## Background
Warehouses and cold stores shuttle loaded Euro pallets between stands all day. We sell handling equipment to their operators and to the integrators who equip them. They ask for a low-profile autonomous mobile robot that drives under a pallet on its stand, lifts it and carries it away.

## Goals
- Carry 1,200 kg, with the load's centre up to 1.0 m above the floor and up to 50 mm off the pallet's middle, sideways and lengthwise.
- Lift by 70 mm within 12 s, and carry the pallet at least 50 mm clear of the stand.
- Drive at 6 km/h loaded, turn on the spot, and climb 5% ramps 10 m long.
- Work 10 h on a charge: a quarter of the time driving loaded, 30% driving empty, 30 lifts an hour.
- Recharge within 2.5 h from the sites' 48 V, 32 A chargers, by plug or floor dock.

## Constraints
- 300 robots a year.
- Euro pallets (1,200 x 800 x 144 mm) are entered lengthwise, through two openings 227.5 mm wide and 100 mm high, either side of a 145 mm middle runner.
- Stands hold the pallet's underside 225 mm above the floor, on ledges 620 mm apart. The ledges' undersides are at 190 mm; the legs leave 850 mm.
- Length at most 1,500 mm; mass at most 300 kg, for the sites' service lifts.
- Floors have crests and dips of 10 mm. Ground clearance at least 15 mm.
- -25 to +40 °C.
- A step of 800 N on the body must not reach a sensor.
- ISO 3691-4: people are detected on all sides. Stop buttons at both ends. A dead robot can be towed.
- We weld, machine, assemble and wire in house. Regular suppliers cast, forge, mould, extrude, press, cut, coat and make circuit boards, and stock motion and control parts.

The designer's answer:

## Heights and loads
The ledges leave 190 mm for the body, so its top is at 170. The pallet's boards lie at 225 + 100 = 325 mm. The lifting surface therefore starts at 314 and ends at 384, which carries the pallet 59 mm clear.

With 230 kg budgeted for the robot, the floor carries 1,430 kg, or 14.0 kN. A 5% ramp with 2% rolling drag asks 14.0 x 0.07 = 0.98 kN.

## Lifting inside 134 mm
Between the base plate and the deck's rails there are 134 mm when lowered. An upright screw jack would spend 70 of these on stroke, leaving 64 for nut, bearings, drive and guidance. One large scissor would take the middle, where the battery belongs. Four short scissors leave it free, each pushed by an actuator lying on its side.

The arms are 9.53 mm S355 plate, 140 mm between end pins, on dry bushes and 15 mm hardened pins. At the lowest point the sliding pin is 127.6 mm from the fixed one and the rise is 57.6, so thrust is 2.2 times the load. Payload and deck put 3.1 kN on each lift, which asks 6.8 kN of an actuator rated at 10.

The pallet is met 10.7 mm higher, where the ratio is 1.8. With the load 50 mm off both ways, the worst lift has 0.66 of the load on its side and 0.57 of that at its end. It carries about 12.4 x 0.66 x 0.57 = 4.7 kN, and its actuator pushes 8.4 kN. The same load taken up at the very bottom would need 10.4 kN, above the rating. Thrust blocks behind the lift channels keep this force off their screws.

## Wheels that share the weight
Two drive wheels sit at mid-length, for turning on the spot, with a castor at each corner. Springs could press the drive wheels down, but with no more than the empty robot's weight: 2.26 kN in all. At a friction of 0.6 that grips 1.35 kN. Slowing 1,430 kg at 1 m/s² down a 5% ramp takes 1.43 + 0.70 - 0.28 = 1.85 kN.

So each side is a bogie. A rocker of 15.88 mm plate carries the front castor and drive wheel and swings on a 25 mm pin. A trailing arm, hinged to its tail, carries the rear castor. The frame stands on the pin, 250 mm ahead of the axle, and on a polyurethane spring 277 mm behind it. By these levers each tyre takes about 22% of the weight (3.1 kN) and each castor 14% (2.0 kN), loaded or empty. The tyres then grip 2 x 3.1 x 0.6 = 3.7 kN.

A 10 mm dip over the shortest wheel spacing, 356 mm, turns the rocker 1.6°, within its 2°.

## Drive
A 3.2 N m servo and a 12:1 reducer at 94% give 36 N m. On 150 mm tyres that is 960 N for the pair, and 2,670 N at peak. 3,000 rpm gives 1.96 m/s. A ramp needs slightly more than the rating, so it is climbed on short overload.

Turning on the spot is estimated to need 250 to 420 N m to swivel the castors. The drives give 310 rated and 860 peak.

The tyre's load stays largely off the reducer: a 35 x 62 x 20 double-row bearing sits inside the cupped hub, 12.5 mm from the tyre's centre plane. The motors' 4 N m brakes hold 2 x 4 x 12 / 0.075 = 1,280 N, against the ramp's 700.

## Beams for a Euro pallet
A flat deck that fits between the ledges would carry the pallet on little more than its middle runner. Two folded S355 hat sections, 141 mm wide and 195 apart, enter the openings with 25 mm beside the middle runner and 61.5 mm outside. Folded guides narrow the gap to 150 mm, leaving 2.5 mm each side of the runner.

Aluminium rails save mass under the steel deck, but shrink more. From 20 to -25 °C the difference is 470 x 11e-6 x 45 = 0.23 mm at the outer screws. Only the inner screws locate the rails; the outer ones stand in slots. A rubber bellows closes the gap to the body.

## A slot to see through
Four corner scanners would crowd the ends. Two, at opposite corners, look through a slot round the body, from 96 mm at the flanks to 125. Each side wall leans inward toward its scanner, so the unseen wedge beside a flank is an estimated 24 mm wide.

The scanners, stop buttons and wheel encoders feed a two-channel safety controller. A key in the rear band frees the brakes from a separate battery for towing.

The end covers stay thin, 4 mm PC-ABS, with steel ribs close underneath to take a step.

## Battery in the middle lane
Sixteen 55 Ah cells give 16 x 3.2 x 55 = 2,816 Wh, in two modules between the lane walls. The duty averages an estimated 230 W, at a mean rolling drag of 1.5%, so 85% of the charge lasts 10.4 h. All six motors at peak draw 2 x 75 + 4 x 12 = 198 A; the pack gives 250 A for 10 s.

Heater mats allow charging after cold work. Each module hangs on its own steel tray under the lane, so the top plate needs no hatch.

Leads cross the walls through grommets and edge trim, are tied to slots in the lane walls, and hang in loops to the bogies and trays.

## Making 300 a year
A cast frame would need large patterns and machining. Laser-cut S355, folded where useful and welded, needs only jigs. Tabs locate walls in the base plate, and the bogies' pivot holes are reamed in line after welding. Base and top plates of 4.76 mm close the section.

Panels are laser cut and folded; trays, lids and belly covers that bear little are aluminium to save mass. Bearing seats, pins and hubs are turned. Moulds are kept for end covers, lenses, camera bezels, tyres and bellows, whose shapes sheet cannot give. Motors, reducers, actuators, castors, cells and controls are bought.

## Assembly and service
The welded, coated frame takes the lifts from above, then each complete bogie from below. Battery trays, electronics, scanners and bands follow, then panels, top plate, bellows and deck. The end covers slide in under the bellows, and the beams go on last.

For a tyre, only the skirt comes off: the wheel's six screws face an arch in the side wall. A battery module's tray comes down once ten screws are out. Both jobs need the robot on stands.

## Check against the brief
**Payload and offset:** not shown yet: at pick-up height the actuators push 8.4 of 10 kN, before friction and uneven sharing among the lifts, which have to be worked out. With the load off both ways, the castor nearest to it bears about 3.0 kN, of the 3.1 allowed at 7 km/h. A 10 mm crest under it can free the spring behind it, whose 3.1 kN then join the 4.9 on the pin: (4.9 + 3.1) x 250 / 356 = 5.6 kN, over the 4.4 allowed even at 4 km/h. Braking adds to it too; stronger castors are needed, and both are to be tested. The frame is estimated at up to 150 MPa round the top plate's openings, with 280 at their very edge; a load test must confirm it, and fatigue there, at 300 lifts a shift, be worked out.

**Stability:** with the load 50 mm forward and 1.0 m high, the load alone tips at 9.81 x 200 / 934 = 2.1 m/s². The drives' peak with drag also reaches 2.1. The frame's own weight is the only margin before it tips on to the rockers' stops, so the stopping ramp stays lower. Down a 5% ramp the load alone tips at 9.81 x (200 / 934 - 0.05) = 1.6 m/s². The drives' ramps must therefore be set to 1 m/s² at every load; a mere cap at the 1.85 kN that this takes there with a full one would slow a lighter one harder. The scanners' fields must be set for the longer stop: 1.96² / 2 = 1.9 m of braking from full speed, besides the way covered before it starts. In bends the load tips at about 9.81 x (297 - 50) / 1,000 = 2.4 m/s², so speed there must be limited too. To be tested.

**Lift:** 70 mm in 10 of the 12 s is met. The stand is cleared by 59 mm, or about 53 at the rear with an offset load, as the springs sink; the 50 asked isn't assured until the sag of tyres, lifts and beams is worked out, and may take stiffer springs.

**Speed:** met at steady speed on an even floor, 7 km/h against 6; missed on an uneven one. That takes stronger castors, rated at 6 km/h for the 5.6 kN above and for what braking adds, which has to be worked out; they may need more room. **Turning and ramp:** to be tested, the ramp on overload.

**Ten hours:** an estimated 10.4 h with the heaters off, to be tested; at the ramp's 2% drag it would be about 9, and take larger cells everywhere. Missed in a cold store if both 60 W mats run throughout: 2,394 / 350 = 6.8 h. Insulation alone would have to hold the mats to an average of 2,394 / 10 - 230 = 9 W, less than the doubt in the 230, with only 12 mm beside the modules, shared with leads. So they need larger cells as well, sized once the heat loss is worked out, and a longer lane, at a cost in mass and recharge time.

**Recharge:** 55 / 32 = 1.7 h at full current, plus the taper; to be tested.

**Size:** met; 1,340 of 1,500 mm long, 764 of 850 wide over screw heads, about 173 of 190 high under the ledges.

**Mass:** the budget is 230 kg, but the pieces add up to an estimated 260. Under 300 either way; to be weighed.

**Floor:** the rockers take the 10 mm dip, as above. Clearance under the motor pans is 18 mm, about 16 loaded; the tyres' squeeze has to be worked out against the 15 asked, and may take shallower pans. A 10 mm crest under both front castors lifts the pads' front ends about 11 mm, all the room under the pallet's boards: the beams must be lower, which takes as much off the clearance over the stand, or the buyer asked for level floors at the stands.

**Temperature:** to be tested.

**Step:** a cover's corner is estimated to sink up to 6.5 mm, with 7.9 to the scanner. The steel rib under it comes within 3 mm of the scanner; its own sinking has to be worked out. To be tested.

**Safety:** stop buttons and towing are provided; detection and ISO 3691-4 are to be assessed.

**Volume:** the processes suit 300 a year, but the hours per robot have to be worked out against the shop's capacity.

**Open points,** not yet in the model below:
- Stronger castors: no release without them.
- Lower beams, or level floors agreed at the stands: no release without one of them.
- Battery insulation and larger cells: hold up release for cold stores.

design.py (build123d, millimetres) builds the pieces and their assembly, and ends with product, the parts list, where each made piece names the folder of its shop programs. Its other words: bodies: what moves as one, the first standing still; joins: how the copies of a body hold; joints: a tree, each at 0 in the pose drawn; stops: copies that meet at the end of a range; loops: pins that close a linkage; couples: gears, screws, belts and cables; followers: pushed along until they touch; rolls: how it runs on the floor; springs: their two ends; cables: drawn only; order: each copy with the way it comes from, and how far; show: about six seconds of the product at work; along: threaded on before the wire is fixed; slings: cloth or cord fast to two bodies; carries: the load of its use; yearly: how many are made in a year; spec: the ratings, loads, sizes and flows of such a product; drives: what moves each axis; tools: tool points with their payload. Part 1 of 5:

FILE: design.py
"""Low-profile pallet robot: differential drive, four scissor lifts, two load beams. The front is at -y."""

import math
from contextlib import contextmanager
from functools import cache

from build123d import *


# ---- Stock gauges, and the inside radius that the brake gives each
G18, G14, G12, G11, G10 = 1.21, 1.9, 2.66, 3.04, 3.42
PLATE, LUG, SHELF, HEAVY, ROCKER_T = 4.76, 6.35, 7.94, 9.53, 15.88
BEND = {G14: 2, G12: 3.2, G11: 3.2, G10: 3.5, PLATE: 5, LUG: 8.6}
CLEAR = {3: 3.4, 4: 4.5, 5: 5.5, 6: 6.6, 8: 9, 10: 11}
EDGE, LEAD_IN = 0.3, 2.5  # a ring's broken edge; length over depth of the lead-in to its bore
SIDE_PLAY, PIN_END_PLAY = 0.3, 0.2  # between cut, folded or welded faces; under a circlip, whose groove gives 0.1 more
CLINCH = {3: (4.2, 6.3, 1.5), 4: (5.4, 7.9, 2), 5: (6.4, 8.7, 2)}  # self-clinching nuts: hole, body, height
SINK = 2.24  # countersunk head over thread size, ISO 10642

# ---- Body. Pieces of an end are drawn for the rear; the front has them turned half round.
HALF_WIDTH, HALF_LENGTH, HEIGHT, GROUND = 380, 670, 170, 35
NOSE_Y, CREASE_X, CREASE_Y, CREASE_R, SLANT, CORNER_R = 666, 229, 651, 8, 18, 70
NOSE_R = (CREASE_X**2 + (NOSE_Y - CREASE_Y) ** 2) / (2 * (NOSE_Y - CREASE_Y))
BASE_TOP, TOP_UNDER = GROUND + PLATE, HEIGHT - PLATE
BAND_TOP, SKIRT_TOP, SLOT_TOP = 93, 96, 125
BAND_END, SKIRT_END = 470, 466
BAND_SCREW = (499, 65)  # y, z
BAND_TAB_AT, BAND_TAB_W, BAND_TAB_HOLE = 33, 24, 19  # from the crease, wide, from the face
STOP_AT, STOP_Z, STOP_HOLE = 35, 64.5, 22.3  # IEC 60947-5-1 D22 panel hole
DOCK_SLOT = (183, 44)  # wide, top

# ---- Welded frame
BASE_EDGE, SIDE_X, SIDE_TOP, SIDE_RETURN_Y = 374, 349, 135, 316
SIDE_IN = SIDE_X - G11
KINK_Y, KINK, FLAP_LOW, KINK_RELIEF = 66, 5.5, 97, (12, 113, 129)  # relief: wide, low, high
FLAP_X = SIDE_X - (SIDE_RETURN_Y - KINK_Y) * math.tan(math.radians(KINK))
BAY_Y, WALL_TOP, BAY_FLANGE = 84, 156, (314, 58)  # flange: half length, inner edge
CROSS_Y = BAY_Y + G10
EAR_TAB, EAR_PLAY = (136, 156), 0.8  # play: round an ear in its side cover's slot, and at its shoulder
LANE_X, WEB_X, SPLASH_X, BAY_TIE_LOW = 89, 215, 240, 127
END_Y, END_KNEE, END_HEEL, END_STUB, END_LOW = 539, 213, (295, 479), 262, 140
END_FLANGE = (205, 512)
STUB_SCREW = (49, 124)  # from the knee, z
END_SLOPE = math.degrees(math.atan2(END_Y - END_HEEL[1], END_HEEL[0] - END_KNEE))
TAB_W, TAB_H, TAB_PLAY = 20, 4, 0.2
CROSS_TABS, LANE_TABS, SIDE_TABS, END_TABS = (-220, 0, 220), (250, 440), (-292, -130, 310), (-140, 140)
LOOM_X, LOOM_Z, LOOM_HIGH, LOOM_HOLE, LEAD_HOLE = 67, 66, 143, 40, 16  # harness holes
LANE_HOLE, DRIVE_HOLE, ACTUATOR_GLAND = (118, 124), (215, 130), 76  # y, z; x, z; beside the clevis
LOOM_WINDOW = (86, 88, 148, 10)  # half wide, low, high, corner
TIE_SLOTS = (190, 280, 370, 460), (55, 80, 105, 130, 150)  # y, z: the harness is tied to the lane walls through these
WEB_Y, SHELF_Y, SHELF_TOP, GUSSET = 343, 428.5, 93, (112, 55)  # the web and its tie lie behind the actuator's motor, the shelf behind the castor
SHELF_TAB = (300, 432, 463, 130, (442, 113))  # x, from y, to y, top, nut
ANTENNA_AT, ANTENNA_Z, ANTENNA_PITCH = 53, 108, 43
TIE_X = 316
SILL_Y, SERVICE_WINDOW = (78, 324), (120, 238, 148, 322)  # the strips outside a bogie; x and y of the windows under the actuators
LANE_OPENING = (80, 96.5, 531.5)  # half wide, from y, to y: a power tray comes out through it
WHEEL_ARCH, LINTEL = (77, 44), (30, 50, 152)  # radius and centre: the wheel comes off through it; half lengths and top
CORNER_RIB, CORNER_RIB_Z, WING_RIB = (50, 24, 34, 100, 137), (149, 145), (500.6, 373)  # turn, then lengths; undersides; y, and end x
RIB_GAP = 0.5  # under the covers

# ---- Top plate and side covers
TOP_END, TOP_WAIST = (260, 532), (378, 66)
OPENING_X, OPENING_Y = (96, 210, 246), (89, 357, 511)
EDGE_ANGLE = math.degrees(math.atan2(TOP_WAIST[0] - TOP_END[0], TOP_END[1] - TOP_WAIST[1]))
SHOULDER = 10.5  # fall of the covers toward the sides
WING_START, WING_END, SIDE_FLANGE_X = 128, 480, 316
TOP_SCREWS = [(s * x, e * y) for s in (-1, 1) for e in (-1, 1) for x, y in ((60, 69), (170, 69), (210, 69), (50, 521), (110, 521))]
SIDE_COVER_SCREWS = [(x, e * y) for e in (-1, 1) for x, y in ((330, 66), (265, 471))]
STAY_SCREW, STAY_W, STAY_Z = (-455, 115), 21, (106, 127, 141)  # y, z; foot, step and top

# ---- Skirts and service panels
SKIRT_SCREW_X, SKIRT_SCREW_Y, SKIRT_FLANGE_X = 366, (-452, -296, -96, 310, 452), 358
SKIRT_FLANGE_Y, SKIRT_TAB = (-310, 60), 16
TONGUE = (62, 124)  # half long, top: it shuts the wheel's arch
DOOR_Y, DOOR_HALF, DOOR_TOP = 190, 100, 81
DOOR_PIVOT_X, SKIRT_LOW = 366, GROUND - G14
PANEL_FACE = SIDE_X + G11
DOOR_PIVOT_Z = SKIRT_LOW + DOOR_PIVOT_X - PANEL_FACE
EAR_Y, WAVE_GAP = DOOR_HALF - 1, 0.7
PANEL_SCREWS = [(-90, 70), (90, 70)]
FACE_HALF, FACE_Z, FACE_SCREWS = 85, (41, 83), [(s * 81, z) for s in (-1, 1) for z in (45.5, 78.5)]
CATCH_AT = (41, 75)
KEY_AT, ROCKER_AT, BUTTON_AT = (-62, 62), [(-27, 61), (8, 61)], [(37, 57), (62, 68)]
SOCKET_AT = [(2, 61), (29, 61), (56, 61)]
ISOLATOR_AT, ISOLATOR_SIZE, ISOLATOR_PITCH, ISOLATOR_CUT, ISOLATOR_STUD = (-44, 61), (64, 26, 42), 52, (36, 13), 14
KEY_HOLE, BUTTON_HOLE, ROCKER_CUT = 19.2, 16.2, (22.2, 30.2)

# ---- End covers, lenses and what they hide
COVER_WALL, LENS_WALL, COVER_DRAFT, COVER_EDGE, COVER_TOP = 4, 2, 1, 2.5, HEIGHT - 0.2
COVER_BACK, SHOULDER_X, SHOULDER_R, SCOOP_BACK = TOP_END[1] + 1, 263, 16, (162, 545)
SCOOP_Z, SCOOP_FALL, SCOOP_FLARE, SCOOP_SIDE = 164.3, 4.2, 18, 26
COVER_TAB, COVER_SCREW, COVER_SEAT = (196, 522), (130, 589), 160.5
TAB_SEAT, COVER_BORE, FORK_SLOT = TOP_UNDER + 1.8, 8.6, (6, 9.2)  # the tabs are forked, to slide off their screws
RIB_END, LENS_LEDGE, LENS_BARS = 622, 3, ((266, 561, CORNER_RIB[0]), (210, 604, 0))  # bars across a lens's window: x, y, turn
NOTCHES = [(0, 16, 145), (91, 14.5, 144)]  # x, wide, top
LENS = [(225, 670), (225, 646), (218.6, 573, 4), (249, 583), (332, 543, 14), (332, 517), (256.5, 547), (167, 538, 6), (203, 649), (203, 670)]
LENS_FOOT, LENS_FOOT_R = 129, 15
LENS_GATE_Z = LENS_FOOT + 0.5  # a flat under the foot sinks the gate, so that its stub clears the cover
LIGHT_AT, LIGHT_ANGLE, LIGHT_SIZE, LIGHT_HOLES = (200, 560), 82, (78, 22), [(40, 0), (0, 40)]  # an L: its corner, leg's turn, limbs
TRAY_Z, TRAY_HALF, POST, LIGHT_POST = 127, 250, 25, 18
TRAY_SCREWS = [(-125, 143), (0, 143), (125, 143)]
EYE_Y, WIFI_AT, SMALL_PITCH = 646, (-46, 612), 34

# ---- Sensors and the low end bays
SCANNER_AT, SCANNER_SIDE, SCANNER_Z, SCANNER_DECK, SCANNER_TOP = (305, 550), 100, 58, 101, 142
MOUNT_SIZE, MOUNT_EAR, MOUNT_HOLES, SCANNER_PITCH = (128, 80, 8), 6, [(-56, 32), (56, 32), (56, -32)], (70, 40)
MOUNT_TABLE, MOUNT_POCKET, MOUNT_BORE = 92, (24, 22, 8, 4), (10.5, 9)  # pocket: half sizes, corner, floor
CAMERA_SIZE, CAMERA_Z, CAMERA_FACE, CAMERA_PITCH = (90, 25, 25), 75, 666, 45  # two M3 holes 45 apart
CAMERA_BACK = CAMERA_FACE - CAMERA_SIZE[2]
BEZEL_HALF, BEZEL_LOW, BEZEL_BACK, BEZEL_WALL, BEZEL_BOSS = (68, 54), 57, 660, 2.2, (55, 82)
CAMERA_FEET = [(-20, 624), (20, 624)]
LID_POST, LID_SCREWS = 50, [(-45, 604), (45, 604), (-335, 530), (215, 630)]
CHARGE_X, CHARGE_Z, CHARGE_HOLE, CHARGE_SCREW = -152, 73, 24, 13
RELEASE_X, RELEASE_Z = 149, 70  # key that frees the brakes for towing
RELEASE_WINDOW, RELEASE_BACK = (41, 23), (54, 34)
CONTACT_X, CONTACT_Y, CONTACT_NOTCH, CONTACT_PITCH = 155, 630, (90, 54), 70

# ---- Castors: the front ones stand under the rockers, the rear ones under the trailing arms
CASTOR_AT, CASTOR_D, CASTOR_TRAIL, CASTOR_CROWN = (297, 390), 65, 34, (120, 6)  # crown: radius, and fall at the shoulders
CASTOR_H, CASTOR_PLATE, CASTOR_BOLT, WELL_D = 85, (45, 33), (37.5, 22.5), 146  # plate 90 x 66, holes 75 x 45
CASTOR_ROOM = 82  # top of the arches that a wheel swings under

# ---- Bogies, along x from the centre line
# A rocker carries the front castor and the drive wheel; a trailing arm, hinged to its tail, carries the rear castor.
# each tyre bears 22 % of the weight (3.1 kN at 1200 kg) and each castor 14 % (2.0 kN).
WHEEL_D, TREAD_W, WHEEL_X, HUB_D, RIM_D = 150, 40, 322, 135, 120
AXLE_Z = WHEEL_D / 2
ROCKER_X, PIVOT_Y, PIVOT_Z, ROCKER_SWING = 283, -250, 66, 2  # the ends of a 5 % ramp take 1.3 degrees
ROCKER_MID, ROCKER_OUT = ROCKER_X + ROCKER_T / 2, ROCKER_X + ROCKER_T
ROCKER_SLOT = (ROCKER_X - 4, ROCKER_OUT + 4)
ROCKER_HALF, ROCKER_BACK, TAIL_R = 30, (268, 294, 108), 20  # half height at the pivot; from y, to y and top of the rise to its stop
NOSE_TOP, NOSE_RELIEF = (324, 344, 366, 130), 8  # over a castor: rises from y, level from y to y, top; radius ahead of the pad
THROAT = [(333, 66, 20), (322, 53, 20)]  # y, z and radius of the corners that clear a castor's wheel
HINGE_Y, HINGE_Z, HINGE_TUBE, HINGE_PLAY = 105, 58, (24, 32), 0.5  # tube: across, long
ARM_SWING = 8  # against the rocker: 6.1 as that swings, and the spring's travel
FORK_END, FORK_BACK, FORK_HALF = 15, TAIL_R + 4 + LUG, 22  # radius; from the hinge; half height
ARM_LOW, ARM_TOP, ARM_SLOT = 39, 80, (CASTOR_AT[0] - 12, CASTOR_AT[0] + 12)  # under and at the spring
SPRING_Y, SPRING, SPRING_SET, CUP = 277, (13.5, 40, 32), 0.5, (43, 6, 13, 8)  # ISO 10069-1 bore, outside, long; squeezed by the empty robot; disc and spigot
SPRING_Z = ARM_TOP + CUP[1]
SEAT_Z, SEAT_Y, SPRING_ARCH = SPRING_Z + SPRING[2] - SPRING_SET, (254, 300), 112
GUIDE_AT, GUIDE, GUIDE_PLAY, CHEEK_Y = (284, 59), (20, 12, 7.5), 0.4, 268  # y, z; across, and its spigot
BRIDGE_Y, PIVOT_WALL_TOP, HINGE_ARCH = -SIDE_RETURN_Y + HEAVY / 2, 140, (138, 96)  # the arch: to y, top
BRIDGE_TOP, BRIDGE_GAP = TOP_UNDER - LUG, 13  # half wide
CAP_X, CAP_Y, CAP_SCREWS = (262, 298), (SEAT_Y[1] - 4, 356, 412), [(230, 370), (230, 385), (230, 400), (250, 385)]  # hidden under the bellows' flange
BUFFER_D, BUFFER_H = 20, 8
PIVOT_D, PIVOT_BORE, PIVOT_TUBE_D, PIVOT_FLANGE, PIVOT_LUG_X = 25, 28, 38, 1.5, 266
PIVOT_TUBE_X = PIVOT_LUG_X + LUG + PIVOT_FLANGE + SIDE_PLAY
PIVOT_TUBE_L = SIDE_IN - LUG - PIVOT_FLANGE - SIDE_PLAY - PIVOT_TUBE_X
KEEPER_SCREWS = [(PIVOT_Y + s * 35, PIVOT_Z) for s in (-1, 1)]
CHEEK_X = 2 * CASTOR_AT[0] - PIVOT_LUG_X - LUG
ARM_STOP, ARM_STOP_PITCH = (90, 56), 76
MOTOR_WELL = (28, 46)  # inner end, half wide
PAN_X, PAN_Y, PAN_LOW, PAN_RAMP = (18, 62, SPLASH_X + G10), (34, 80), 18, 27  # lip, floor and open end; floor and flange; the floor reaches in under the brake
PAN_NOTCH = (6, 3)  # at a flange's mitred end, to clear the power trays: long, and from the bend
PAN_SCREWS = [(x, e * 73) for x in (70, 150, 228) for e in (-1, 1)]
FRAME_80, FLANGE_BOLT, GEAR_RATIO = 80, 31.8, 12  # frame 80 servo and reducer: four M6 on a 90 circle
REDUCER_L, MOTOR_L, BRAKE_L, ENCODER_L = 88, 100, 34, 24
REDUCER_SPIGOT, REGISTER_DEPTH, SHAFT_D, KEY_W, KEYWAY_TO = 60, 4, 20, 6, 12.8  # key DIN 6885 6 x 6
BEARING_BORE, BEARING_D, BEARING_W, BEARING_SHOULDER, BORE_GROOVE = 35, 62, 20, 55, 65  # double-row 3007; DIN 472 62 x 2
BEARING_AT = 16.5  # this and the next from the rocker's inner face
HOUSING_SPIGOT, HOUSING_FLANGE, HOUSING_D, HOUSING_L = 70, ROCKER_T + 6, 74, 46  # the flange is low, so that the rim can pass it
BEARING_END = BEARING_AT + BEARING_W
SEAL_D, SEAL_W, AXLE_START, AXLE_FLANGE, AXLE_FLANGE_D, AXLE_PILOT = 42, 7, 5, (47, 53), 63, 30
TYRE_CROWN, WHEEL_PCD, WHEEL_SCREWS = 0.4, 50, 6

# ---- Scissor lifts, about each unit's centre plane
LIFT_X, FIXED_Y, CLEVIS_Y = 153, 490, 113
ARM_L, ARM_END_R, ARM_MID_R, PIN_D, BUSH_D, BUSH_FLANGE = 140, 16.5, 19, 15, 17, 1
TRACK_W, TRACK_H, TRACK_X, TRACK_Y, TRACK_SCREW_Y = 15.875, 19.05, 19.2, (344, 444), (360, 428)
ROLLER_D, ROLLER_W, ROD_D, ROD_L, ROD_NUT, EYE_W = 35, 19, 30, 198, (38, 20), 19
PIN_Z = BASE_TOP + PLATE + TRACK_H + ROLLER_D / 2
RISE_LOW, LIFT_NOW, LIFT_STROKE = 57.6, 26.4, 70  # upper pins over lower pins; the actuators' stroke is 70 too
SLOT_PLAY, SLOT_SPARE = 0.7, 2  # round the sliding pins, and past their travel
RISE, RISE_HIGH = RISE_LOW + LIFT_NOW, RISE_LOW + LIFT_STROKE
SLIDE_LOW, SLIDE_Y, SLIDE_HIGH = (FIXED_Y - math.sqrt(ARM_L**2 - h**2) for h in (RISE_LOW, RISE, RISE_HIGH))
ARM_ANGLE = math.degrees(math.asin(RISE / ARM_L))
HEAD_HALF, HEAD_Y, HEAD_LEG, PAD_W, PAD_Y = 27.8, (288, 507), 18, 32, (292, 424)
INNER_ARM_X = HEAD_HALF + BUSH_FLANGE + SIDE_PLAY
OUTER_ARM_X = INNER_ARM_X + HEAVY + BUSH_FLANGE + SIDE_PLAY
CHANNEL_PLAY, FOLD_SCATTER = 0.5, 1  # a side, inside and outside: a folded channel's width at its pins scatters by 1 each way
CHANNEL_IN = OUTER_ARM_X + HEAVY + BUSH_FLANGE + CHANNEL_PLAY
CHANNEL_Y, CHANNEL_LIP, SPACER_L = (342, 508), 15.5, 11.4
FORK_OUT = HINGE_TUBE[1] / 2 + BUSH_FLANGE + HINGE_PLAY + LUG
PIN_GRIPS = {"long": 2 * (CHANNEL_IN + PLATE + FOLD_SCATTER), "middle": 2 * (OUTER_ARM_X + HEAVY + BUSH_FLANGE), "short": 2 * (INNER_ARM_X + HEAVY), "hinge": 2 * FORK_OUT + FOLD_SCATTER}
PIN_HEAD, PIN_TAIL, PIN_PLAY = (21, 2), 1.5, 0.03
CIRCLIP = {15: (14.3, 1, 1.1, 3.6), 35: (33, 1.5, 1.6, 5.6)}  # DIN 471: groove, thick, groove width, lug
WEAR_W, WEAR_Y, THRUST_BLOCK = 26, (342, 444), (70, 16)
HEAD_BOLTS = [(407, 8), (331, 6), (306, 6)]  # y, thread
CLEVIS_HALF, CLEVIS_D, CLEVIS_SHOULDER = 15.2, 12, 50  # shoulder screw ISO 7379
DRIVER_HOLE = 18  # in the pivot wall, for the driver on a front clevis screw
PAYLOAD_KG, ACTUATOR_N = 1200, 10000
PAYLOAD_N = round(9.81 * PAYLOAD_KG, -2)
HEAD_TOP = ROLLER_D / 2 + 2 * PLATE  # over the upper pins: wear strip and web
PAD_TOP = PIN_Z + RISE + HEAD_TOP + SHELF

# ---- Deck, bellows and beams
RAIL_W, RAIL_H, RAIL_HALF = 38.1, 25.4, 500
RAIL_FIXED_Y, RAIL_FLOAT_Y, RAIL_SLOT = 150, 470, 7  # a rail's inner screws locate it; its outer ones stand in slots, as it shrinks more than the deck in the cold
HEAD_WINDOW = 14  # round the head of an M5 or M6 screw
DECK_Z, DECK_HALF = PAD_TOP + RAIL_H, (261, 550)
BEAM_Z = DECK_Z + PLATE + G11
BELLOWS_HALF, BELLOWS_R, BELLOWS_WALL, RIDGES, RIDGE_PITCH, FIRST_RIDGE, FOLD = (263.5, 552.5), 44, 1.5, 3, 15, 180, 18
LEDGE, LEDGE_X, LEDGE_PITCH, LEDGE_SCREW = (38.1, 262, 12.7), 221.5, 90, (254, 110)  # bar; inner edge; the strip's screws; x and half pitch of its own
LEDGE_Y = (OPENING_Y[0] + OPENING_Y[1]) / 2
LOWER_SIDE_Y = [e * y for e in (-1, 1) for y in (45, LEDGE_Y - LEDGE_PITCH, LEDGE_Y, LEDGE_Y + LEDGE_PITCH, 430)]
LOWER_STRIP = (26.5, 36, 41, (-145, 0, 145), LOWER_SIDE_Y)  # outer edge, screws and inner edge, in from the ridges; screws across an end and down a side
FLANGE_T = 0.8 * BELLOWS_WALL  # the rubber, squeezed under a strip
UPPER_STRIP = (22.3, 27, 31.8, (-150, -50, 50, 150), (-430, -45, 45, 430))
BEAM_X, BEAM_W, BEAM_H, BEAM_FLANGE = 168, 141, 105.5, 22.5
BEAM_SCREW_X, BEAM_SCREW_Y, CENTRE_SCREW_Y = 83, (-490, -340, -110, 110, 340, 490), (-510, 510)
NOSE_L, NOSE_W, NOSE_LOW, CHIN_LOW, CHIN_LIP = 80, 78, 48, 19, 6.5
BEAM_WEB_Y, GUIDE_Y, GUIDE_H = (-450, 0, 450), BEAM_SCREW_Y[-1], (27, 61)
GUIDE_HALF, GUIDE_RAMP = 9, 23
GRIP_PAD = (104, 1000, 2)

# ---- Battery and electrics
CELL, CELLS, STACK_Y, POLE_X, POLE_H, HEATER_T = (148, 36, 103), 8, 205, 55, 4, 1.5
CELL_PAD, STRAP_PAD, LINER_T, SOFT_CORNER = (2, 1.4), (2, 1.6), 0.5, 2  # pads: as cut, as squeezed
CELL_PITCH = CELL[1] + CELL_PAD[1]
STACK_L = CELLS * CELL_PITCH + CELL_PAD[1]
CELL_ROWS = [STACK_Y + CELL_PAD[1] / 2 + (k + 0.5) * CELL_PITCH for k in range(CELLS)]
TRAY_TOP, TRAY_INSIDE, TRAY_WALL, POLE_GUARD = GROUND + G14, CELL[0] / 2 + LINER_T + SIDE_PLAY, 50, (30, STACK_L + 8, 2)
CELL_Z = TRAY_TOP + HEATER_T
CELL_TOP = CELL_Z + CELL[2]
STRAP_X, STRAP_W, STRAP_Z = 21, 16, CELL_TOP + STRAP_PAD[1]  # beside the cells' vents
CLAMP_HALF, CLAMP_FOOT, CLAMP_SCREW, CLAMP_SCREW_X, CLAMP_STUD_X = 68, 23, 16, 60, 44
BATTERY_SCREWS, BATTERY_STUDS, STRAP_SCREWS = (
    [(s * x, y) for s in (-1, 1) for y in (STACK_Y - CLAMP_SCREW, STACK_Y + STACK_L + CLAMP_SCREW)] for x in (CLAMP_SCREW_X, CLAMP_STUD_X, STRAP_X)
)
BAR_Z, BAR_HALF, TAP_TAB, TAP_ASIDE = CELL_TOP + POLE_H, 10, (16, 5), 12.5  # a tab's nut from the pole, and its half width; an end bar's tab along the row
JOINT_ROWS = [(-1 if k % 2 else 1, y + CELL_PITCH / 2) for k, y in enumerate(CELL_ROWS[:-2])]  # side and y of the busbars; the last joint is the module's fuse
END_BARS = [(-1, CELL_ROWS[0], 1), (1, CELL_ROWS[-2], -1), (1, CELL_ROWS[-1], -1), (-1, CELL_ROWS[-1], -1)]  # side, y, and the way of the tab
TAPS = sorted([(s * (POLE_X - TAP_TAB[0]), y) for s, y in JOINT_ROWS] + [(s * (POLE_X - TAP_TAB[0]), y + way * TAP_ASIDE) for s, y, way in END_BARS], key=lambda p: p[::-1])
TAP_BOARD, TAP_SOCKET_Y, VENT = (44, STACK_Y - 9, CELL_ROWS[-1] - TAP_ASIDE + TAP_TAB[1]), STACK_Y - 1, (16, 12)  # half wide, from y, to y; its pins; over a cell's vent
POWER_TRAY, POWER_TRAY_LIP = (106, 86, 541), (40, 68)  # half wide, from y, to y; half wide, from y
POWER_TRAY_SCREWS = [(s * x, y) for s in (-1, 1) for x, y in ((28, 76), *((99, y) for y in (100, 240, 380, 520)))]
BELLY = (108, 250, 134, 336)
BELLY_SCREWS = [(x, y) for x in (BELLY[0] + 7, BELLY[1] - 7) for y in (BELLY[2] + 7, BELLY[3] - 7)]
FOOT_T = 3.5
DRIVE_AT, DRIVE_SHELF, TRAY_UNITS_Y = (301.5, 169.5), (327, 251, 112), 139  # the shelf: to x, to y, underside
ON_SHELF = DRIVE_SHELF[2] + G10
UNITS = {  # length, width, height, the floor that it stands on (base plate, power tray or shelf), places (x, y, turn)
    "Computer": (110, 64, 42, BASE_TOP, [(172, -583, 180)]),
    "Router": (80, 64, 42, BASE_TOP, [(-162, -583, 0)]),
    "Converter": (110, 64, 36, BASE_TOP, [(-172, 583, 0)]),
    "Safety controller": (80, 64, 42, BASE_TOP, [(162, 583, 180)]),
    "Charge diode": (44, 26, 46, BASE_TOP, [(-312, 552, 90)]),
    "Fuse box": (112, 40, 50, BASE_TOP, [(0, 0, 90)]),
    "Traction drive": (130, 54, 42, ON_SHELF, [(s * DRIVE_AT[0], -DRIVE_AT[1], -90 * s) for s in (-1, 1)]),
    "Brake release": (130, 30, 36, ON_SHELF, [(*DRIVE_AT, -90)]),
    "Battery manager": (50, 30, 60, GROUND, [(55, -TRAY_UNITS_Y, 90)]),
    "Contactor": (46, 40, 46, GROUND, [(46, TRAY_UNITS_Y, -90), (0, TRAY_UNITS_Y, -90)]),
    "Main fuse": (50, 26, 30, GROUND, [(-48, TRAY_UNITS_Y, 90)]),
}
TRAY_UNITS = {-1: ("Battery manager",), 1: ("Contactor", "Main fuse")}
FOOT_REACH, FUSE_BOX_PITCH = 10, 80  # the fuse box has no feet: it passes between the cross walls' flanges, and is screwed from below
BOARD_AT, BOARD_SIZE, BOARD_POST, BOARD_T = (-21, -TRAY_UNITS_Y), (110, 76), 12, 1.6  # the buzzer hangs 9.6 under the board
BOARD_HOLES = [(s * 50, e * 33) for s in (-1, 1) for e in (-1, 1)]
BOARD_PLUGS = {  # middles of the sockets
    "computer": (-32, -24), "router": (-12, -24), "front left light": (-2, -24), "front right light": (8, -24), "battery": (28, -24),
    "converter": (-38, 24), "safety": (-20, 24), "rear left light": (-3, 24), "rear right light": (6, 24), "fuse box": (16.5, 24), "panel": (34, 24),
}
BUZZER_AT = (43, 9)  # under the board
LIGHT_PADS = (-4, -4)

X, Y, Z = Vector(1, 0, 0), Vector(0, 1, 0), Vector(0, 0, 1)
SIDES = (-1, 1)
CUT = Mode.SUBTRACT


# ======================================================================== modelling features
def sin(degrees):
    return math.sin(math.radians(degrees))


def cos(degrees):
    return math.cos(math.radians(degrees))


def tan(degrees):
    return math.tan(math.radians(degrees))


def upward(face):
    return face if face.normal_at().Z > 0 else -face


def outline(*points):
    """A flat face through (x, y) corners; a third number rounds that corner."""
    spots, corners = [Vector(p[0], p[1]) for p in points], []
    for k, (point, here) in enumerate(zip(points, spots)):
        if len(point) < 3 or not point[2]:
            corners.append((here, None, here))
            continue
        back, on = (spots[k - 1] - here).normalized(), (spots[(k + 1) % len(spots)] - here).normalized()
        half = back.get_angle(on) / 2
        reach = point[2] / tan(half)
        corners.append((here + back * reach, here + (back + on).normalized() * (point[2] / sin(half) - point[2]), here + on * reach))
    edges = []
    for (start, middle, end), (after, _, _) in zip(corners, corners[1:] + corners[:1]):
        if middle is not None:
            edges.append(Edge.make_three_point_arc(start, middle, end))
        if (after - end).length > 1e-6:
            edges.append(Edge.make_line(end, after))
    return upward(Face(Wire(edges)))


def rect(x0, x1, y0, y1, r=0):
    return outline((x0, y0, r), (x1, y0, r), (x1, y1, r), (x0, y1, r))


def disc(d, x=0, y=0):
    return Face(Wire.make_circle(d / 2, Plane((x, y, 0))))


def slot(x0, x1, y0, y1):
    return rect(x0, x1, y0, y1, min(abs(x1 - x0), abs(y1 - y0)) / 2)


def flipped(points):
    """The mirror image of half an outline, in the order that closes it."""
    return [(-p[0], *p[1:]) for p in reversed(points)]


def section(points, t):
    """Sheet of gauge t, bent along a line of points; the metal lies to the left of the line."""
    spots = [Vector(*p) for p in points]
    ways = [(b - a).normalized() for a, b in zip(spots, spots[1:])]
    near, far = [], []
    for here, before, after in zip(spots, ways[:1] + ways, ways + ways[-1:]):
        turn = before.cross(after).Z
        radii = (0, 0) if abs(turn) < 1e-9 else (BEND[t] + t, BEND[t]) if turn > 0 else (BEND[t], BEND[t] + t)
        across = here + Z.cross(before + after) * (t / (1 + before.dot(after)))
        near.append((here.X, here.Y, radii[0]))
        far.append((across.X, across.Y, radii[1]))
    return outline(*near, *reversed(far))


def prism(face, low, high, plane=Plane.XY, mode=Mode.ADD):
    """Extrudes a face, drawn on a plane, between two offsets from it."""
    extrude(plane.offset(low) * face, amount=high - low, dir=plane.z_dir, mode=mode)


def block(x0, x1, y0, y1, z0, z1, r=0, mode=Mode.ADD):
    prism(rect(x0, x1, y0, y1, r), z0, z1, mode=mode)


def turned(profile, mode=Mode.ADD):
    """Revolves (radius, z) corners about z."""
    revolve(Plane.XZ * outline(*profile), Axis.Z, mode=mode)


def holes(d, points):
    """Round holes in the open sketch."""
    with Locations(*points):
        Circle(d / 2, mode=CUT)


def bores(d, points, low, high, plane=Plane.XY):
    """Round holes in the open part, between two offsets from a plane."""
    extrude([plane.offset(low) * disc(d, *p) for p in points], amount=high - low, dir=plane.z_dir, mode=CUT)


def countersinks(size, points, plane):
    with Locations(plane), Locations(*points):
        CounterSinkHole(CLEAR[size] / 2, SINK * size / 2, counter_sink_angle=90)


def edge_bend(plane, start, end, angle, t):
    """Bends the sheet on a plane along an edge, leaving to its left; up is positive. Gives the plane of the flange: x along the edge, y away from it."""
    a, b = plane.from_local_coords(start), plane.from_local_coords(end)
    along, up = (b - a).normalized(), plane.z_dir
    axis = Axis(a + up * (t + BEND[t] if angle > 0 else -BEND[t]), along if angle > 0 else -along)
    revolve(Face(Wire.make_polygon([a, b, b + up * t, a + up * t])), axis, abs(angle))
    return Plane(axis.position + (a - axis.position).rotate(Axis((0, 0, 0), axis.direction), abs(angle)), along, up.rotate(Axis((0, 0, 0), axis.direction), abs(angle)))


def tabs(middles):
    """Tabs under a wall, for the slots of the base plate."""
    for u in middles:
        add(rect(u - TAB_W / 2, u + TAB_W / 2, BASE_TOP - TAB_H, BASE_TOP + 1))


def facing(y):
    """The upright plane at y whose sketches read x and z; offsets from it run toward -y."""
    return Plane.XZ.offset(-y)


@cache
def plan(inset=0):
    """The body seen from above: a flat arc, a crease, a slanted run and a round corner at each end."""
    corner_y = CREASE_Y - (HALF_WIDTH - CREASE_X) * tan(SLANT)
    with BuildSketch() as body:
        with BuildLine():
            for e in SIDES:
                Polyline((e * CREASE_X, -CREASE_Y), (e * HALF_WIDTH, -corner_y), (e * HALF_WIDTH, corner_y), (e * CREASE_X, CREASE_Y))
                ThreePointArc((-CREASE_X, e * CREASE_Y), (0, e * NOSE_Y), (CREASE_X, e * CREASE_Y))
        make_face()
        fillet([v for v in body.vertices() if abs(abs(v.X) - CREASE_X) < 0.1], CREASE_R)
        fillet([v for v in body.vertices() if abs(v.X) > HALF_WIDTH - 0.1], CORNER_R)
        if inset:
            offset(amount=-inset)
    return upward(body.face())


def slant_plane(side, along):
    """On the band's slanted run, so far from the crease; z points out, y up."""
    out = Vector(side * sin(SLANT), cos(SLANT))
    return Plane((side * (CREASE_X + along * cos(SLANT)), CREASE_Y - along * sin(SLANT), 0), Z.cross(out), out)


def nose_plane(x):
    """Tangent to the band's flat arc at x; z points out, y up."""
    out = Vector(x, math.sqrt(NOSE_R**2 - x**2)) / NOSE_R
    return Plane(Vector(0, NOSE_Y - NOSE_R) + out * NOSE_R, Z.cross(out), out)


def knee_plane(along, side=-1):
    """On a diagonal of the end wall, the long one unless side is 1; z points out, y up."""
    out = Vector(side * sin(END_SLOPE), cos(END_SLOPE))
    return Plane((side * (END_KNEE + along * cos(END_SLOPE)), END_Y - along * sin(END_SLOPE), 0), Z.cross(out), out)


def both_ends(points):
    return [*points, *((-x, -y) for x, y in points)]


def corners(x, y):
    return [(s * x, e * y) for s in SIDES for e in SIDES]


def pair(centre, pitch, angle=0):
    return [(centre[0] + s * pitch / 2 * cos(angle), centre[1] + s * pitch / 2 * sin(angle)) for s in SIDES]


def strip_screws(strip):
    """Screws of a bellows clamp: down the sides, then across the ends."""
    x, y = (half - strip[1] for half in BELLOWS_HALF)
    return [(s * x, v) for s in SIDES for v in strip[4]] + [(u, e * y) for e in SIDES for u in strip[3]]


def flap_inside(y):
    """The inner face of a side wall's flap, y toward its scanner."""
    return SIDE_X - (y - KINK_Y) * tan(KINK) - G11 / cos(KINK)


def stop_height(y, top):
    """The underside of the pad whose buffer an edge of the rocker, top high, meets at full swing."""
    return PIVOT_Z + (top - PIVOT_Z) / cos(ROCKER_SWING) + (abs(y - PIVOT_Y) + BUFFER_D / 2 - 2) * tan(ROCKER_SWING) + BUFFER_H


def light_frame(s):
    """At the corner of a light board: one limb runs under the lens's crown, the other under its arm."""
    return Pos(s * LIGHT_AT[0], LIGHT_AT[1], TRAY_Z + LIGHT_POST) * Rot(0, 0, LIGHT_ANGLE - 90 if s > 0 else 180 - LIGHT_ANGLE)


def unit_screws(name):
    return [p for x, y, turn in UNITS[name][4] for p in pair((x, y), UNITS[name][0] + 2 * FOOT_REACH, turn)]


BAND_TAB_SCREWS = [tuple(slant_plane(s, BAND_TAB_AT).from_local_coords((0, 0, -BAND_TAB_HOLE)))[:2] for s in SIDES]
MOUNT_FRAME = Pos(*SCANNER_AT, BASE_TOP) * Rot(0, 0, -45)
MOUNT_SCREWS = [tuple((MOUNT_FRAME * Pos(*p)).position)[:2] for p in MOUNT_HOLES]
TRACK_SCREWS = [(s * TRACK_X, y) for s in SIDES for y in TRACK_SCREW_Y]
LIFT_SCREWS = [(s * LIFT_X + x, e * y) for s in SIDES for e in SIDES for x, y in TRACK_SCREWS]
SKIRT_SCREWS = [(s * SKIRT_SCREW_X, y) for s in SIDES for y in SKIRT_SCREW_Y]
CONTACT_SCREWS = [p for s in SIDES for p in pair((s * CONTACT_X, CONTACT_Y), CONTACT_PITCH)]
BOARD_SCREWS = [(BOARD_AT[0] + x, BOARD_AT[1] + y) for x, y in BOARD_HOLES]
LIGHT_POSTS = [tuple((light_frame(s) * Pos(*p)).position)[:2] for s in SIDES for p in LIGHT_HOLES]
TAIL_STOP, NOSE_STOP = ((y, stop_height(y, top)) for y, top in ((BAY_Y + G10 / 2, HINGE_Z + TAIL_R), (BRIDGE_Y, ROCKER_BACK[2])))
SMALL_SCREWS = [p for at in (*((x, EYE_Y) for x, _, _ in NOTCHES), WIFI_AT) for p in pair(at, SMALL_PITCH)]
BEAM_SCREWS = [(s * BEAM_X + k * BEAM_SCREW_X, y) for s in SIDES for k in SIDES for y in BEAM_SCREW_Y]
RAIL_FIXED_SCREWS, RAIL_FLOAT_SCREWS = corners(LIFT_X, RAIL_FIXED_Y), corners(LIFT_X, RAIL_FLOAT_Y)
LEDGE_SCREWS = [(s * LEDGE_SCREW[0], e * LEDGE_Y + k * LEDGE_SCREW[1]) for s, e in corners(1, 1) for k in SIDES]
TOP_CAP_SCREWS = [p for x, y in CAP_SCREWS for p in corners(x, y)]
ARM_STOP_SCREWS = pair((CASTOR_AT[0], SPRING_Y), ARM_STOP_PITCH)
WHEEL_HOLES = [(WHEEL_PCD / 2 * cos(a), WHEEL_PCD / 2 * sin(a)) for a in range(30, 360, 360 // WHEEL_SCREWS)]


# ======================================================================== welded frame
def bogie_way(s):
    """The opening through which a bogie goes in and out from below."""
    wall, tube = PIVOT_LUG_X + LUG, PIVOT_TUBE_D / 2 + 4
    return [rect(s * x0, s * x1, y0, y1) for x0, x1, y0, y1 in (
        (*ROCKER_SLOT, -CASTOR_AT[1], HINGE_Y),
        (wall, SIDE_IN - LUG, PIVOT_Y - tube, PIVOT_Y + tube),
        (ROCKER_X - 7, HALF_WIDTH, -SILL_Y[0], SILL_Y[0]),
        (CASTOR_AT[0] - FORK_OUT - 6, CASTOR_AT[0] + FORK_OUT + 6, CROSS_Y, HINGE_ARCH[0]),
        (*ARM_SLOT, HINGE_Y, CASTOR_AT[1]),
        (wall, CHEEK_X, SEAT_Y[0] - 1, SEAT_Y[1]),
    )] + [disc(WELL_D, s * CASTOR_AT[0], e * CASTOR_AT[1]) for e in SIDES]


def tab_slots(places):
    """Slots in the open sketch for tabs of (x, y, wide, long)."""
    for u, v, w, h in places:
        with Locations((u, v)):
            Rectangle(max(w, G10) + TAB_PLAY, h + TAB_PLAY, mode=CUT)


def make_base_plate():
    with BuildPart() as piece:
        with BuildSketch():
            add(plan(G11 + 0.5))
            for s in SIDES:
                add(rect(s * BASE_EDGE, s * HALF_WIDTH, -BAND_END, BAND_END), mode=CUT)
                add(rect(s * CASTOR_AT[0], s * HALF_WIDTH, -CASTOR_AT[1] - 48, CASTOR_AT[1] + 48), mode=CUT)  # the sills lie here
                add(rect(s * MOTOR_WELL[0], s * HALF_WIDTH, -MOTOR_WELL[1], MOTOR_WELL[1], 12), mode=CUT)
                add(bogie_way(s), mode=CUT)
                add(outline((0, s * 644, 4), (60, s * NOSE_Y), (-60, s * NOSE_Y)), mode=CUT)  # docking vee
                add(rect(-LANE_OPENING[0], LANE_OPENING[0], s * LANE_OPENING[1], s * LANE_OPENING[2], 10), mode=CUT)
                add([rect(*(k * x for x in SERVICE_WINDOW[:2]), *(s * y for y in SERVICE_WINDOW[2:]), 12) for k in SIDES], mode=CUT)
                tab_slots((x, s * (BAY_Y + G10 / 2), TAB_W, G10) for x in CROSS_TABS)
                tab_slots((x, s * (END_Y - G10 / 2), TAB_W, G10) for x in END_TABS)
                tab_slots((s * (LANE_X + G10 / 2), e * y, G10, TAB_W) for y in LANE_TABS for e in SIDES)
                tab_slots((s * LIFT_X + k * (CLEVIS_HALF + HEAVY / 2), e * CLEVIS_Y, HEAVY, TAB_W) for k, e in corners(1, 1))
            with Locations(*corners(HALF_WIDTH, BAND_SCREW[0])):
                Rectangle(2 * (G11 + PLATE), TAB_W + TAB_PLAY, mode=CUT)
            holes(4, both_ends(CAMERA_FEET + LID_SCREWS + BAND_TAB_SCREWS + MOUNT_SCREWS) + CONTACT_SCREWS + [p for p in SKIRT_SCREWS if abs(p[1]) > SILL_Y[1]])
            holes(4, [p for x, y in BELLY_SCREWS for p in corners(x, y)] + [(s * ARM_STOP_SCREWS[0][0], SPRING_Y) for s in SIDES])
            holes(4, [p for name, unit in UNITS.items() if unit[3] == BASE_TOP and name != "Fuse box" for p in unit_screws(name)])
            holes(5, both_ends(PAN_SCREWS + POWER_TRAY_SCREWS))
            holes(CLEAR[4], pair((0, 0), FUSE_BOX_PITCH, 90))
        extrude(amount=PLATE)
        countersinks(5, LIFT_SCREWS, Plane.XY.rotated((180, 0, 0)))
    return piece.part


def sill(e):
    """The floor outside a right-hand bogie, ahead of the wheel or behind it; turned over, it serves on the left."""
    here = lambda y: SILL_Y[0] < e * y < SILL_Y[1]
    with BuildPart() as piece:
        with BuildSketch():
            add(rect(CASTOR_AT[0], BASE_EDGE, e * SILL_Y[0], e * SILL_Y[1]))
            add(bogie_way(1), mode=CUT)
            add(rect(SIDE_X, HALF_WIDTH, 0, DOOR_Y + DOOR_HALF + 5), mode=CUT)
            tab_slots((SIDE_X - G11 / 2, y, G11, TAB_W) for y in SIDE_TABS if here(y))
            holes(4, [p for p in (*((SKIRT_SCREW_X, y) for y in SKIRT_SCREW_Y), ARM_STOP_SCREWS[1]) if here(p[1])])
        extrude(amount=PLATE)
    return piece.part


def make_front_sill():
    return sill(-1)


def make_rear_sill():
    return sill(1)


def loom_window(inset=0):
    half, low, high, corner = LOOM_WINDOW
    return rect(inset - half, half - inset, low + inset, high - inset, corner - inset)


def make_cross_wall():
    """Closes the drive bay; the rockers pass under its arches, and its ears carry the side covers."""
    ear, flap, arch = HALF_WIDTH - G14 - EAR_PLAY, flap_inside(CROSS_Y), TAIL_STOP[1] + LUG
    feet = [(ROCKER_SLOT[0], BASE_TOP), (ROCKER_SLOT[0], arch, 1.5), (ROCKER_SLOT[1], arch, 1.5), (ROCKER_SLOT[1], BASE_TOP), (SIDE_IN, BASE_TOP)]
    half = [*feet, (SIDE_IN, SIDE_TOP + 0.2), (ear, SIDE_TOP + 0.2), (ear, EAR_TAB[0] + 2), (HALF_WIDTH, EAR_TAB[0] + 2), (HALF_WIDTH, WALL_TOP)]
    with BuildPart() as piece:
        with BuildSketch(facing(CROSS_Y)):
            add(outline(*half, *flipped(half)))
            tabs(CROSS_TABS)
            add(rect(flap, SIDE_X, FLAP_LOW - TAB_H - 2, SIDE_TOP + 0.2), mode=CUT)
            add(loom_window(), mode=CUT)
            holes(LOOM_HOLE, [(s * DRIVE_HOLE[0], DRIVE_HOLE[1]) for s in SIDES])
            holes(LEAD_HOLE, [(s * (LIFT_X + ACTUATOR_GLAND), PIN_Z) for s in SIDES])
        extrude(amount=G10)
        prism(section([(CROSS_Y, WALL_TOP - 1), (CROSS_Y, TOP_UNDER), (BAY_FLANGE[1], TOP_UNDER)], G10), -BAY_FLANGE[0], BAY_FLANGE[0], Plane.YZ)
        bores(CLINCH[5][0], [(x, y) for x, y in TOP_SCREWS if 0 < y < BAY_Y], WALL_TOP, HEIGHT)
    return piece.part


def make_bay_tie():
    """Carries the pull in the lane walls' upper edges across the drive bay, over a motor."""
    with BuildPart() as piece:
        block(-BAY_Y, BAY_Y, BAY_TIE_LOW, WALL_TOP, 0, PLATE)
    return piece.part


def make_splash_wall():
    """Keeps a tyre's spray out of the drive bay; the reducer passes under its arch."""
    under, arch = TOP_UNDER - G10 - 0.2, FRAME_80 / 2 + 2
    half = [(arch, AXLE_Z + arch + 10, arch - 0.1), (arch, BASE_TOP), (BAY_Y, BASE_TOP), (BAY_Y, under - 4), (BAY_Y - 4, under), (BAY_FLANGE[1] - 1, under), (BAY_FLANGE[1] - 1, TOP_UNDER - 0.5)]
    with BuildPart() as piece:
        prism(outline(*half, *flipped(half)), 0, G10)
    return piece.part

def make_end_wall():
    """Stops short beside the scanner, and returns to the side wall at the other corner."""
    path = [(END_STUB, END_Y - (END_STUB - END_KNEE) * tan(END_SLOPE)), (END_KNEE, END_Y), (-END_KNEE, END_Y), (-END_HEEL[0], END_HEEL[1]), (-SIDE_X, END_HEEL[1])]
    with BuildPart() as piece:
        prism(section(path, G10), BASE_TOP, END_LOW)
        with BuildSketch(facing(END_Y)):
            add(rect(-END_FLANGE[0], END_FLANGE[0], END_LOW - 1, WALL_TOP))
            tabs(END_TABS)
        extrude(amount=G10)
        prism(section([(END_Y, WALL_TOP - 1), (END_Y, TOP_UNDER), (END_FLANGE[1], TOP_UNDER)], G10), -END_FLANGE[0], END_FLANGE[0], Plane.YZ)
        bores(LOOM_HOLE, [(k * LOOM_X, LOOM_Z) for k in (-1, 0, 1)], 0, G10, facing(END_Y))
        bores(LEAD_HOLE, [(s * LOOM_X, LOOM_HIGH) for s in SIDES], 0, G10, facing(END_Y))
        bores(CLINCH[4][0], TRAY_SCREWS, 0, G10, facing(END_Y))
        bores(3, pair((0, ANTENNA_Z), ANTENNA_PITCH), -G10, 0, knee_plane(ANTENNA_AT))
        bores(4, [(0, STUB_SCREW[1])], -G10, 0, knee_plane(STUB_SCREW[0], 1))
        bores(CLINCH[5][0], [(x, y) for x, y in TOP_SCREWS if y > BAY_Y], WALL_TOP, HEIGHT)
        bores(CLINCH[4][0], [(s * COVER_TAB[0], COVER_TAB[1]) for s in SIDES], WALL_TOP, HEIGHT)
    return piece.part


def side_wall(scanner_end):
    """A right-hand wall. Toward its scanner it is cut down, and a flap above leans in, out of the line of sight along the flank."""
    e, end, root = scanner_end, END_HEEL[1] - G10, KINK_Y - 1
    wide, low, high = KINK_RELIEF
    with BuildPart() as piece:
        with BuildSketch(Plane.YZ.offset(SIDE_IN)):
            add(outline((-e * end, BASE_TOP), (e * SILL_Y[1], BASE_TOP), (e * SILL_Y[1], SHELF_TOP), (e * (root - 2), SHELF_TOP, 1.9), (e * (root - 2), FLAP_LOW, 1.9),
                        (e * root, FLAP_LOW), (e * root, SIDE_TOP), (-e * end, SIDE_TOP)))
            add(outline((LINTEL[1], SIDE_TOP), (LINTEL[0], LINTEL[2], 10), (-LINTEL[0], LINTEL[2], 10), (-LINTEL[1], SIDE_TOP)))
            add(slot(-WHEEL_ARCH[0], WHEEL_ARCH[0], -2 * WHEEL_ARCH[0], sum(WHEEL_ARCH)), mode=CUT)
            tabs(SIDE_TABS)
            add(rect(-e * CASTOR_AT[1] - 55, -e * CASTOR_AT[1] + 55, 0, CASTOR_ROOM, 20), mode=CUT)
            add(rect(DOOR_Y - 77, DOOR_Y + 77, 44, 79, 4), mode=CUT)
            holes(CLINCH[4][0], wall_nuts(e))
            holes(34, [(PIVOT_Y, PIVOT_Z)])
        extrude(amount=G11)
        path = [(SIDE_X, e * (root - 1)), (SIDE_X, e * KINK_Y), (FLAP_X, e * SIDE_RETURN_Y)]
        prism(section(path[::e], G11), FLAP_LOW, SIDE_TOP)
        prism(slot(-wide / 2, wide / 2, low, high), -2 * G11, G11, Plane((SIDE_X, e * KINK_Y, 0), (-e * sin(KINK / 2), cos(KINK / 2), 0), (cos(KINK / 2), e * sin(KINK / 2), 0)), CUT)
    return piece.part


def wall_nuts(side):
    """y and z of a side wall's clinch nuts: service panel, pin keeper and cover stay."""
    return [(DOOR_Y + u, z) for u, z in PANEL_SCREWS] + KEEPER_SCREWS + [(side * STAY_SCREW[0], STAY_SCREW[1])]


def make_right_wall():
    return side_wall(1)


def make_left_wall():
    return mirror(side_wall(-1), Plane.YZ)


def make_lane_wall():
    end = END_Y - G10
    with BuildPart() as piece:
        with BuildSketch():
            add(outline((CROSS_Y, BASE_TOP), (end, BASE_TOP), (end, WALL_TOP), (END_FLANGE[1] - 2, WALL_TOP, 2), (END_FLANGE[1] - 2, TOP_UNDER), (CROSS_Y, TOP_UNDER)))
            tabs(LANE_TABS)
            holes(LOOM_HOLE, [LANE_HOLE])
            with Locations(*((y, z) for y in TIE_SLOTS[0] for z in TIE_SLOTS[1])):
                Rectangle(6, 3.5, mode=CUT)
        extrude(amount=G10)
    return piece.part


def shelf_corner():
    """Where the corner shelf meets the inside of the end wall's diagonal, at the web and at the heel."""
    at = lambda x: END_Y - G10 / cos(END_SLOPE) - (x - END_KNEE) * tan(END_SLOPE)
    heel_y = END_HEEL[1] - G10
    return (WEB_X + G10, at(WEB_X + G10)), (END_KNEE + (at(END_KNEE) - heel_y) / tan(END_SLOPE), heel_y)


def make_lift_web():
    with BuildPart() as piece:
        end = shelf_corner()[0][1] - 0.1
        prism(outline((WEB_Y, BASE_TOP), (end, BASE_TOP), (end, END_LOW), (end - 12, TOP_UNDER), (OPENING_Y[1] + 4, TOP_UNDER), (WEB_Y, 150)), 0, G10)
    return piece.part


def make_corner_shelf():
    """Carries the shelf tab, beside the rear scanner."""
    web, heel = shelf_corner()
    with BuildPart() as piece:
        prism(outline((web[0], SHELF_Y), (web[0] + GUSSET[0], SHELF_Y), (web[0] + GUSSET[0], heel[1], 8), (*heel, 8), web), 0, PLATE)
    return piece.part


def make_shelf_gusset():
    with BuildPart() as piece:
        prism(outline((5, 0), (GUSSET[0], 0), (GUSSET[0], 8), (12, GUSSET[1]), (0, GUSSET[1]), (0, 5)), 0, G10)
    return piece.part


def make_shelf_tab():
    """Stands beside the rear scanner, with a nut for accessories."""
    _, start, end, top, nut_at = SHELF_TAB
    with BuildPart() as piece:
        with BuildSketch():
            add(outline((start, SHELF_TOP), (end, SHELF_TOP), (end, top, 2), (start, top, 2)))
            holes(CLINCH[4][0], [nut_at])
        extrude(amount=G11)
    return piece.part


def make_cover_rib():
    """Stands out from the end wall in line with a lane wall, close under the end cover, and bears a step on it."""
    under = lambda y: SCOOP_Z - COVER_WALL - 0.4 - (y - SCOOP_BACK[1]) * tan(SCOOP_FALL)
    low, root = TRAY_Z + G14 + SIDE_PLAY, TOP_UNDER - G10 - BEND[G10]
    with BuildPart() as piece:
        prism(outline((END_Y, low), (RIB_END, low, 2), (RIB_END, under(RIB_END), 3), (SCOOP_BACK[1], under(SCOOP_BACK[1])), (END_Y, root)), 0, G10)
    return piece.part


def under_shoulder(x, y, edge=(SHOULDER_X, COVER_BACK), top=COVER_TOP, wall=COVER_WALL):
    """How high a rib may stand under an end cover's shoulder, or under another slope that falls from an edge."""
    out = (x - edge[0]) * cos(EDGE_ANGLE) + (y - edge[1]) * sin(EDGE_ANGLE)
    return top - wall / cos(SHOULDER) - out * tan(SHOULDER) - RIB_GAP


def corner_rib_place(along, aside=0):
    """x and y on the right-hand corner rib, from the middle of its root."""
    turn = CORNER_RIB[0]
    x, y = WEB_X + G10 + HEAVY / 2 * sin(turn), WING_RIB[0] + PLATE + HEAVY / 2 * cos(turn)
    return x + along * cos(turn) + aside * sin(turn), y + along * sin(turn) - aside * cos(turn)


def make_corner_rib():
    """Rests on the end wall and reaches out over the light board and the scanner, to bear a step on the cover's corner."""
    (_, foot, rise, past, tip), (over_light, over_scanner), top = CORNER_RIB, CORNER_RIB_Z, TOP_UNDER - RIB_GAP
    root_z, tip_z = (under_shoulder(*corner_rib_place(along, HEAVY / 2)) for along in (0, tip))
    with BuildPart() as piece:
        prism(outline((0, END_LOW), (foot, END_LOW), (rise, over_light, 8), (past, over_light, 8), (past + 8, over_scanner, 4), (tip, over_scanner, 2), (tip, tip_z, 2),
                      (tip * (root_z - top) / (root_z - tip_z), top), (0, top)), 0, HEAVY)
    return piece.part


def make_wing_rib():
    """Runs out from the lift web over the end wall, under a side cover's wing, and bears the back edge of the end cover's corner."""
    (y, end), top = (WING_RIB[0] + PLATE, WING_RIB[1]), TOP_UNDER - RIB_GAP
    wing = lambda x: under_shoulder(x, y, TOP_END, TOP_UNDER, G14)
    lip = 340  # the wing's lowest edge slides out over the level part beyond
    level_to = end - (wing(lip) - under_shoulder(end, y)) / (cos(EDGE_ANGLE) * tan(SHOULDER))
    with BuildPart() as piece:
        prism(outline((WEB_X + G10, END_LOW), (end, END_LOW, 2), (end, under_shoulder(end, y), 2), (level_to, wing(lip)), (lip, wing(lip)),
                      (TOP_END[0], wing(TOP_END[0])), (WEB_X + G10, top)), 0, PLATE)
    return piece.part


def make_tie_plate():
    """A small trapezium on the end wall, to tie leads to."""
    with BuildPart() as piece:
        prism(outline((-14, 0), (14, 0), (3, 20), (-3, 20)), 0, G11)
        prism(slot(-1.8, 1.8, 4, 15), 0, G11, mode=CUT)
    return piece.part


def make_clevis_lug():
    """Runs up the cross wall as a rib, so that the thrust goes into the base plate and the top plate."""
    with BuildPart() as piece:
        with BuildSketch():
            add(outline((CROSS_Y, BASE_TOP), (CLEVIS_Y + 18, BASE_TOP), (CLEVIS_Y + 18, PIN_Z + 14, 16), (CROSS_Y + 12, WALL_TOP, 4), (CROSS_Y, WALL_TOP)))
            tabs([CLEVIS_Y])
            holes(CLEVIS_D + 0.2, [(CLEVIS_Y, PIN_Z)])
        extrude(amount=HEAVY)
    return piece.part


def make_thrust_block():
    """Stands against a lift channel's end and takes the actuator's thrust off its screws; it is welded with a spare channel as the jig."""
    with BuildPart() as piece:
        block(-THRUST_BLOCK[0] / 2, THRUST_BLOCK[0] / 2, 0, THRUST_BLOCK[1], 0, HEAVY, r=2)
    return piece.part


def make_pivot_lug():
    with BuildPart() as piece:
        with BuildSketch():
            add(outline((-26, BASE_TOP), (26, BASE_TOP), (26, PIVOT_Z + 26, 22), (-26, PIVOT_Z + 26, 22)))
            holes(PIVOT_D, [(0, PIVOT_Z)])
        extrude(amount=LUG)
    return piece.part


def bogie_wall(e):
    """The outline of the wall inside a bogie, from the cross wall to the web tie."""
    end, foot, cap = WEB_Y + LUG, SIDE_RETURN_Y, CAP_Y[0]
    spots = [(CROSS_Y, BASE_TOP), (CROSS_Y, PIVOT_WALL_TOP), (cap - 25, PIVOT_WALL_TOP, 20), (cap, BRIDGE_TOP), (end, BRIDGE_TOP), (end, CASTOR_ROOM), (foot + 6, CASTOR_ROOM, 15), (foot, BASE_TOP)]
    return outline(*((e * y, *rest) for y, *rest in spots))


def make_pivot_wall():
    """Takes the inner end of the rocker's pin, and brings it the load of a front lift."""
    with BuildPart() as piece:
        with BuildSketch():
            add(bogie_wall(-1))
            holes(PIVOT_D, [(PIVOT_Y, PIVOT_Z)])
            holes(DRIVER_HOLE, [(-CLEVIS_Y, PIN_Z)])
        extrude(amount=LUG)
    return piece.part


def make_spring_wall():
    """Brings the load of a rear lift to the spring; the hinge pin's head moves in its arch."""
    with BuildPart() as piece:
        with BuildSketch():
            add(bogie_wall(1))
            add(rect(0, HINGE_ARCH[0], 0, HINGE_ARCH[1], 15), mode=CUT)
        extrude(amount=LUG)
    return piece.part


def make_web_tie():
    """Joins a lift web to the pivot wall or spring wall, over the castor."""
    x = WEB_X + G10
    with BuildPart() as piece:
        prism(outline((x, BASE_TOP), (x + 16, BASE_TOP), (x + 28, CASTOR_ROOM, 12), (PIVOT_LUG_X, CASTOR_ROOM), (PIVOT_LUG_X, PIVOT_WALL_TOP), (x, PIVOT_WALL_TOP)), 0, LUG)
    return piece.part


def bridge(middle, arch, corner, y):
    """Ties the side wall to the wall inside a bogie, over the bogie."""
    x, flap, near, far = PIVOT_LUG_X + LUG, flap_inside(y), middle - BRIDGE_GAP, middle + BRIDGE_GAP
    with BuildPart() as piece:
        prism(outline((x, BASE_TOP), (near, BASE_TOP), (near, arch, corner), (far, arch, corner), (far, BASE_TOP), (SIDE_IN, BASE_TOP),
                      (SIDE_IN, SHELF_TOP), (flap, SHELF_TOP, 3), (flap, BRIDGE_TOP, 15), (x, BRIDGE_TOP)), 0, HEAVY)
    return piece.part


def make_rocker_bridge():
    """It carries the rocker's front stop."""
    return bridge(ROCKER_MID, NOSE_STOP[1] + LUG, 3, SIDE_RETURN_Y)


def make_spring_bridge():
    return bridge(CASTOR_AT[0], SPRING_ARCH, 8, SEAT_Y[1] + HEAVY)
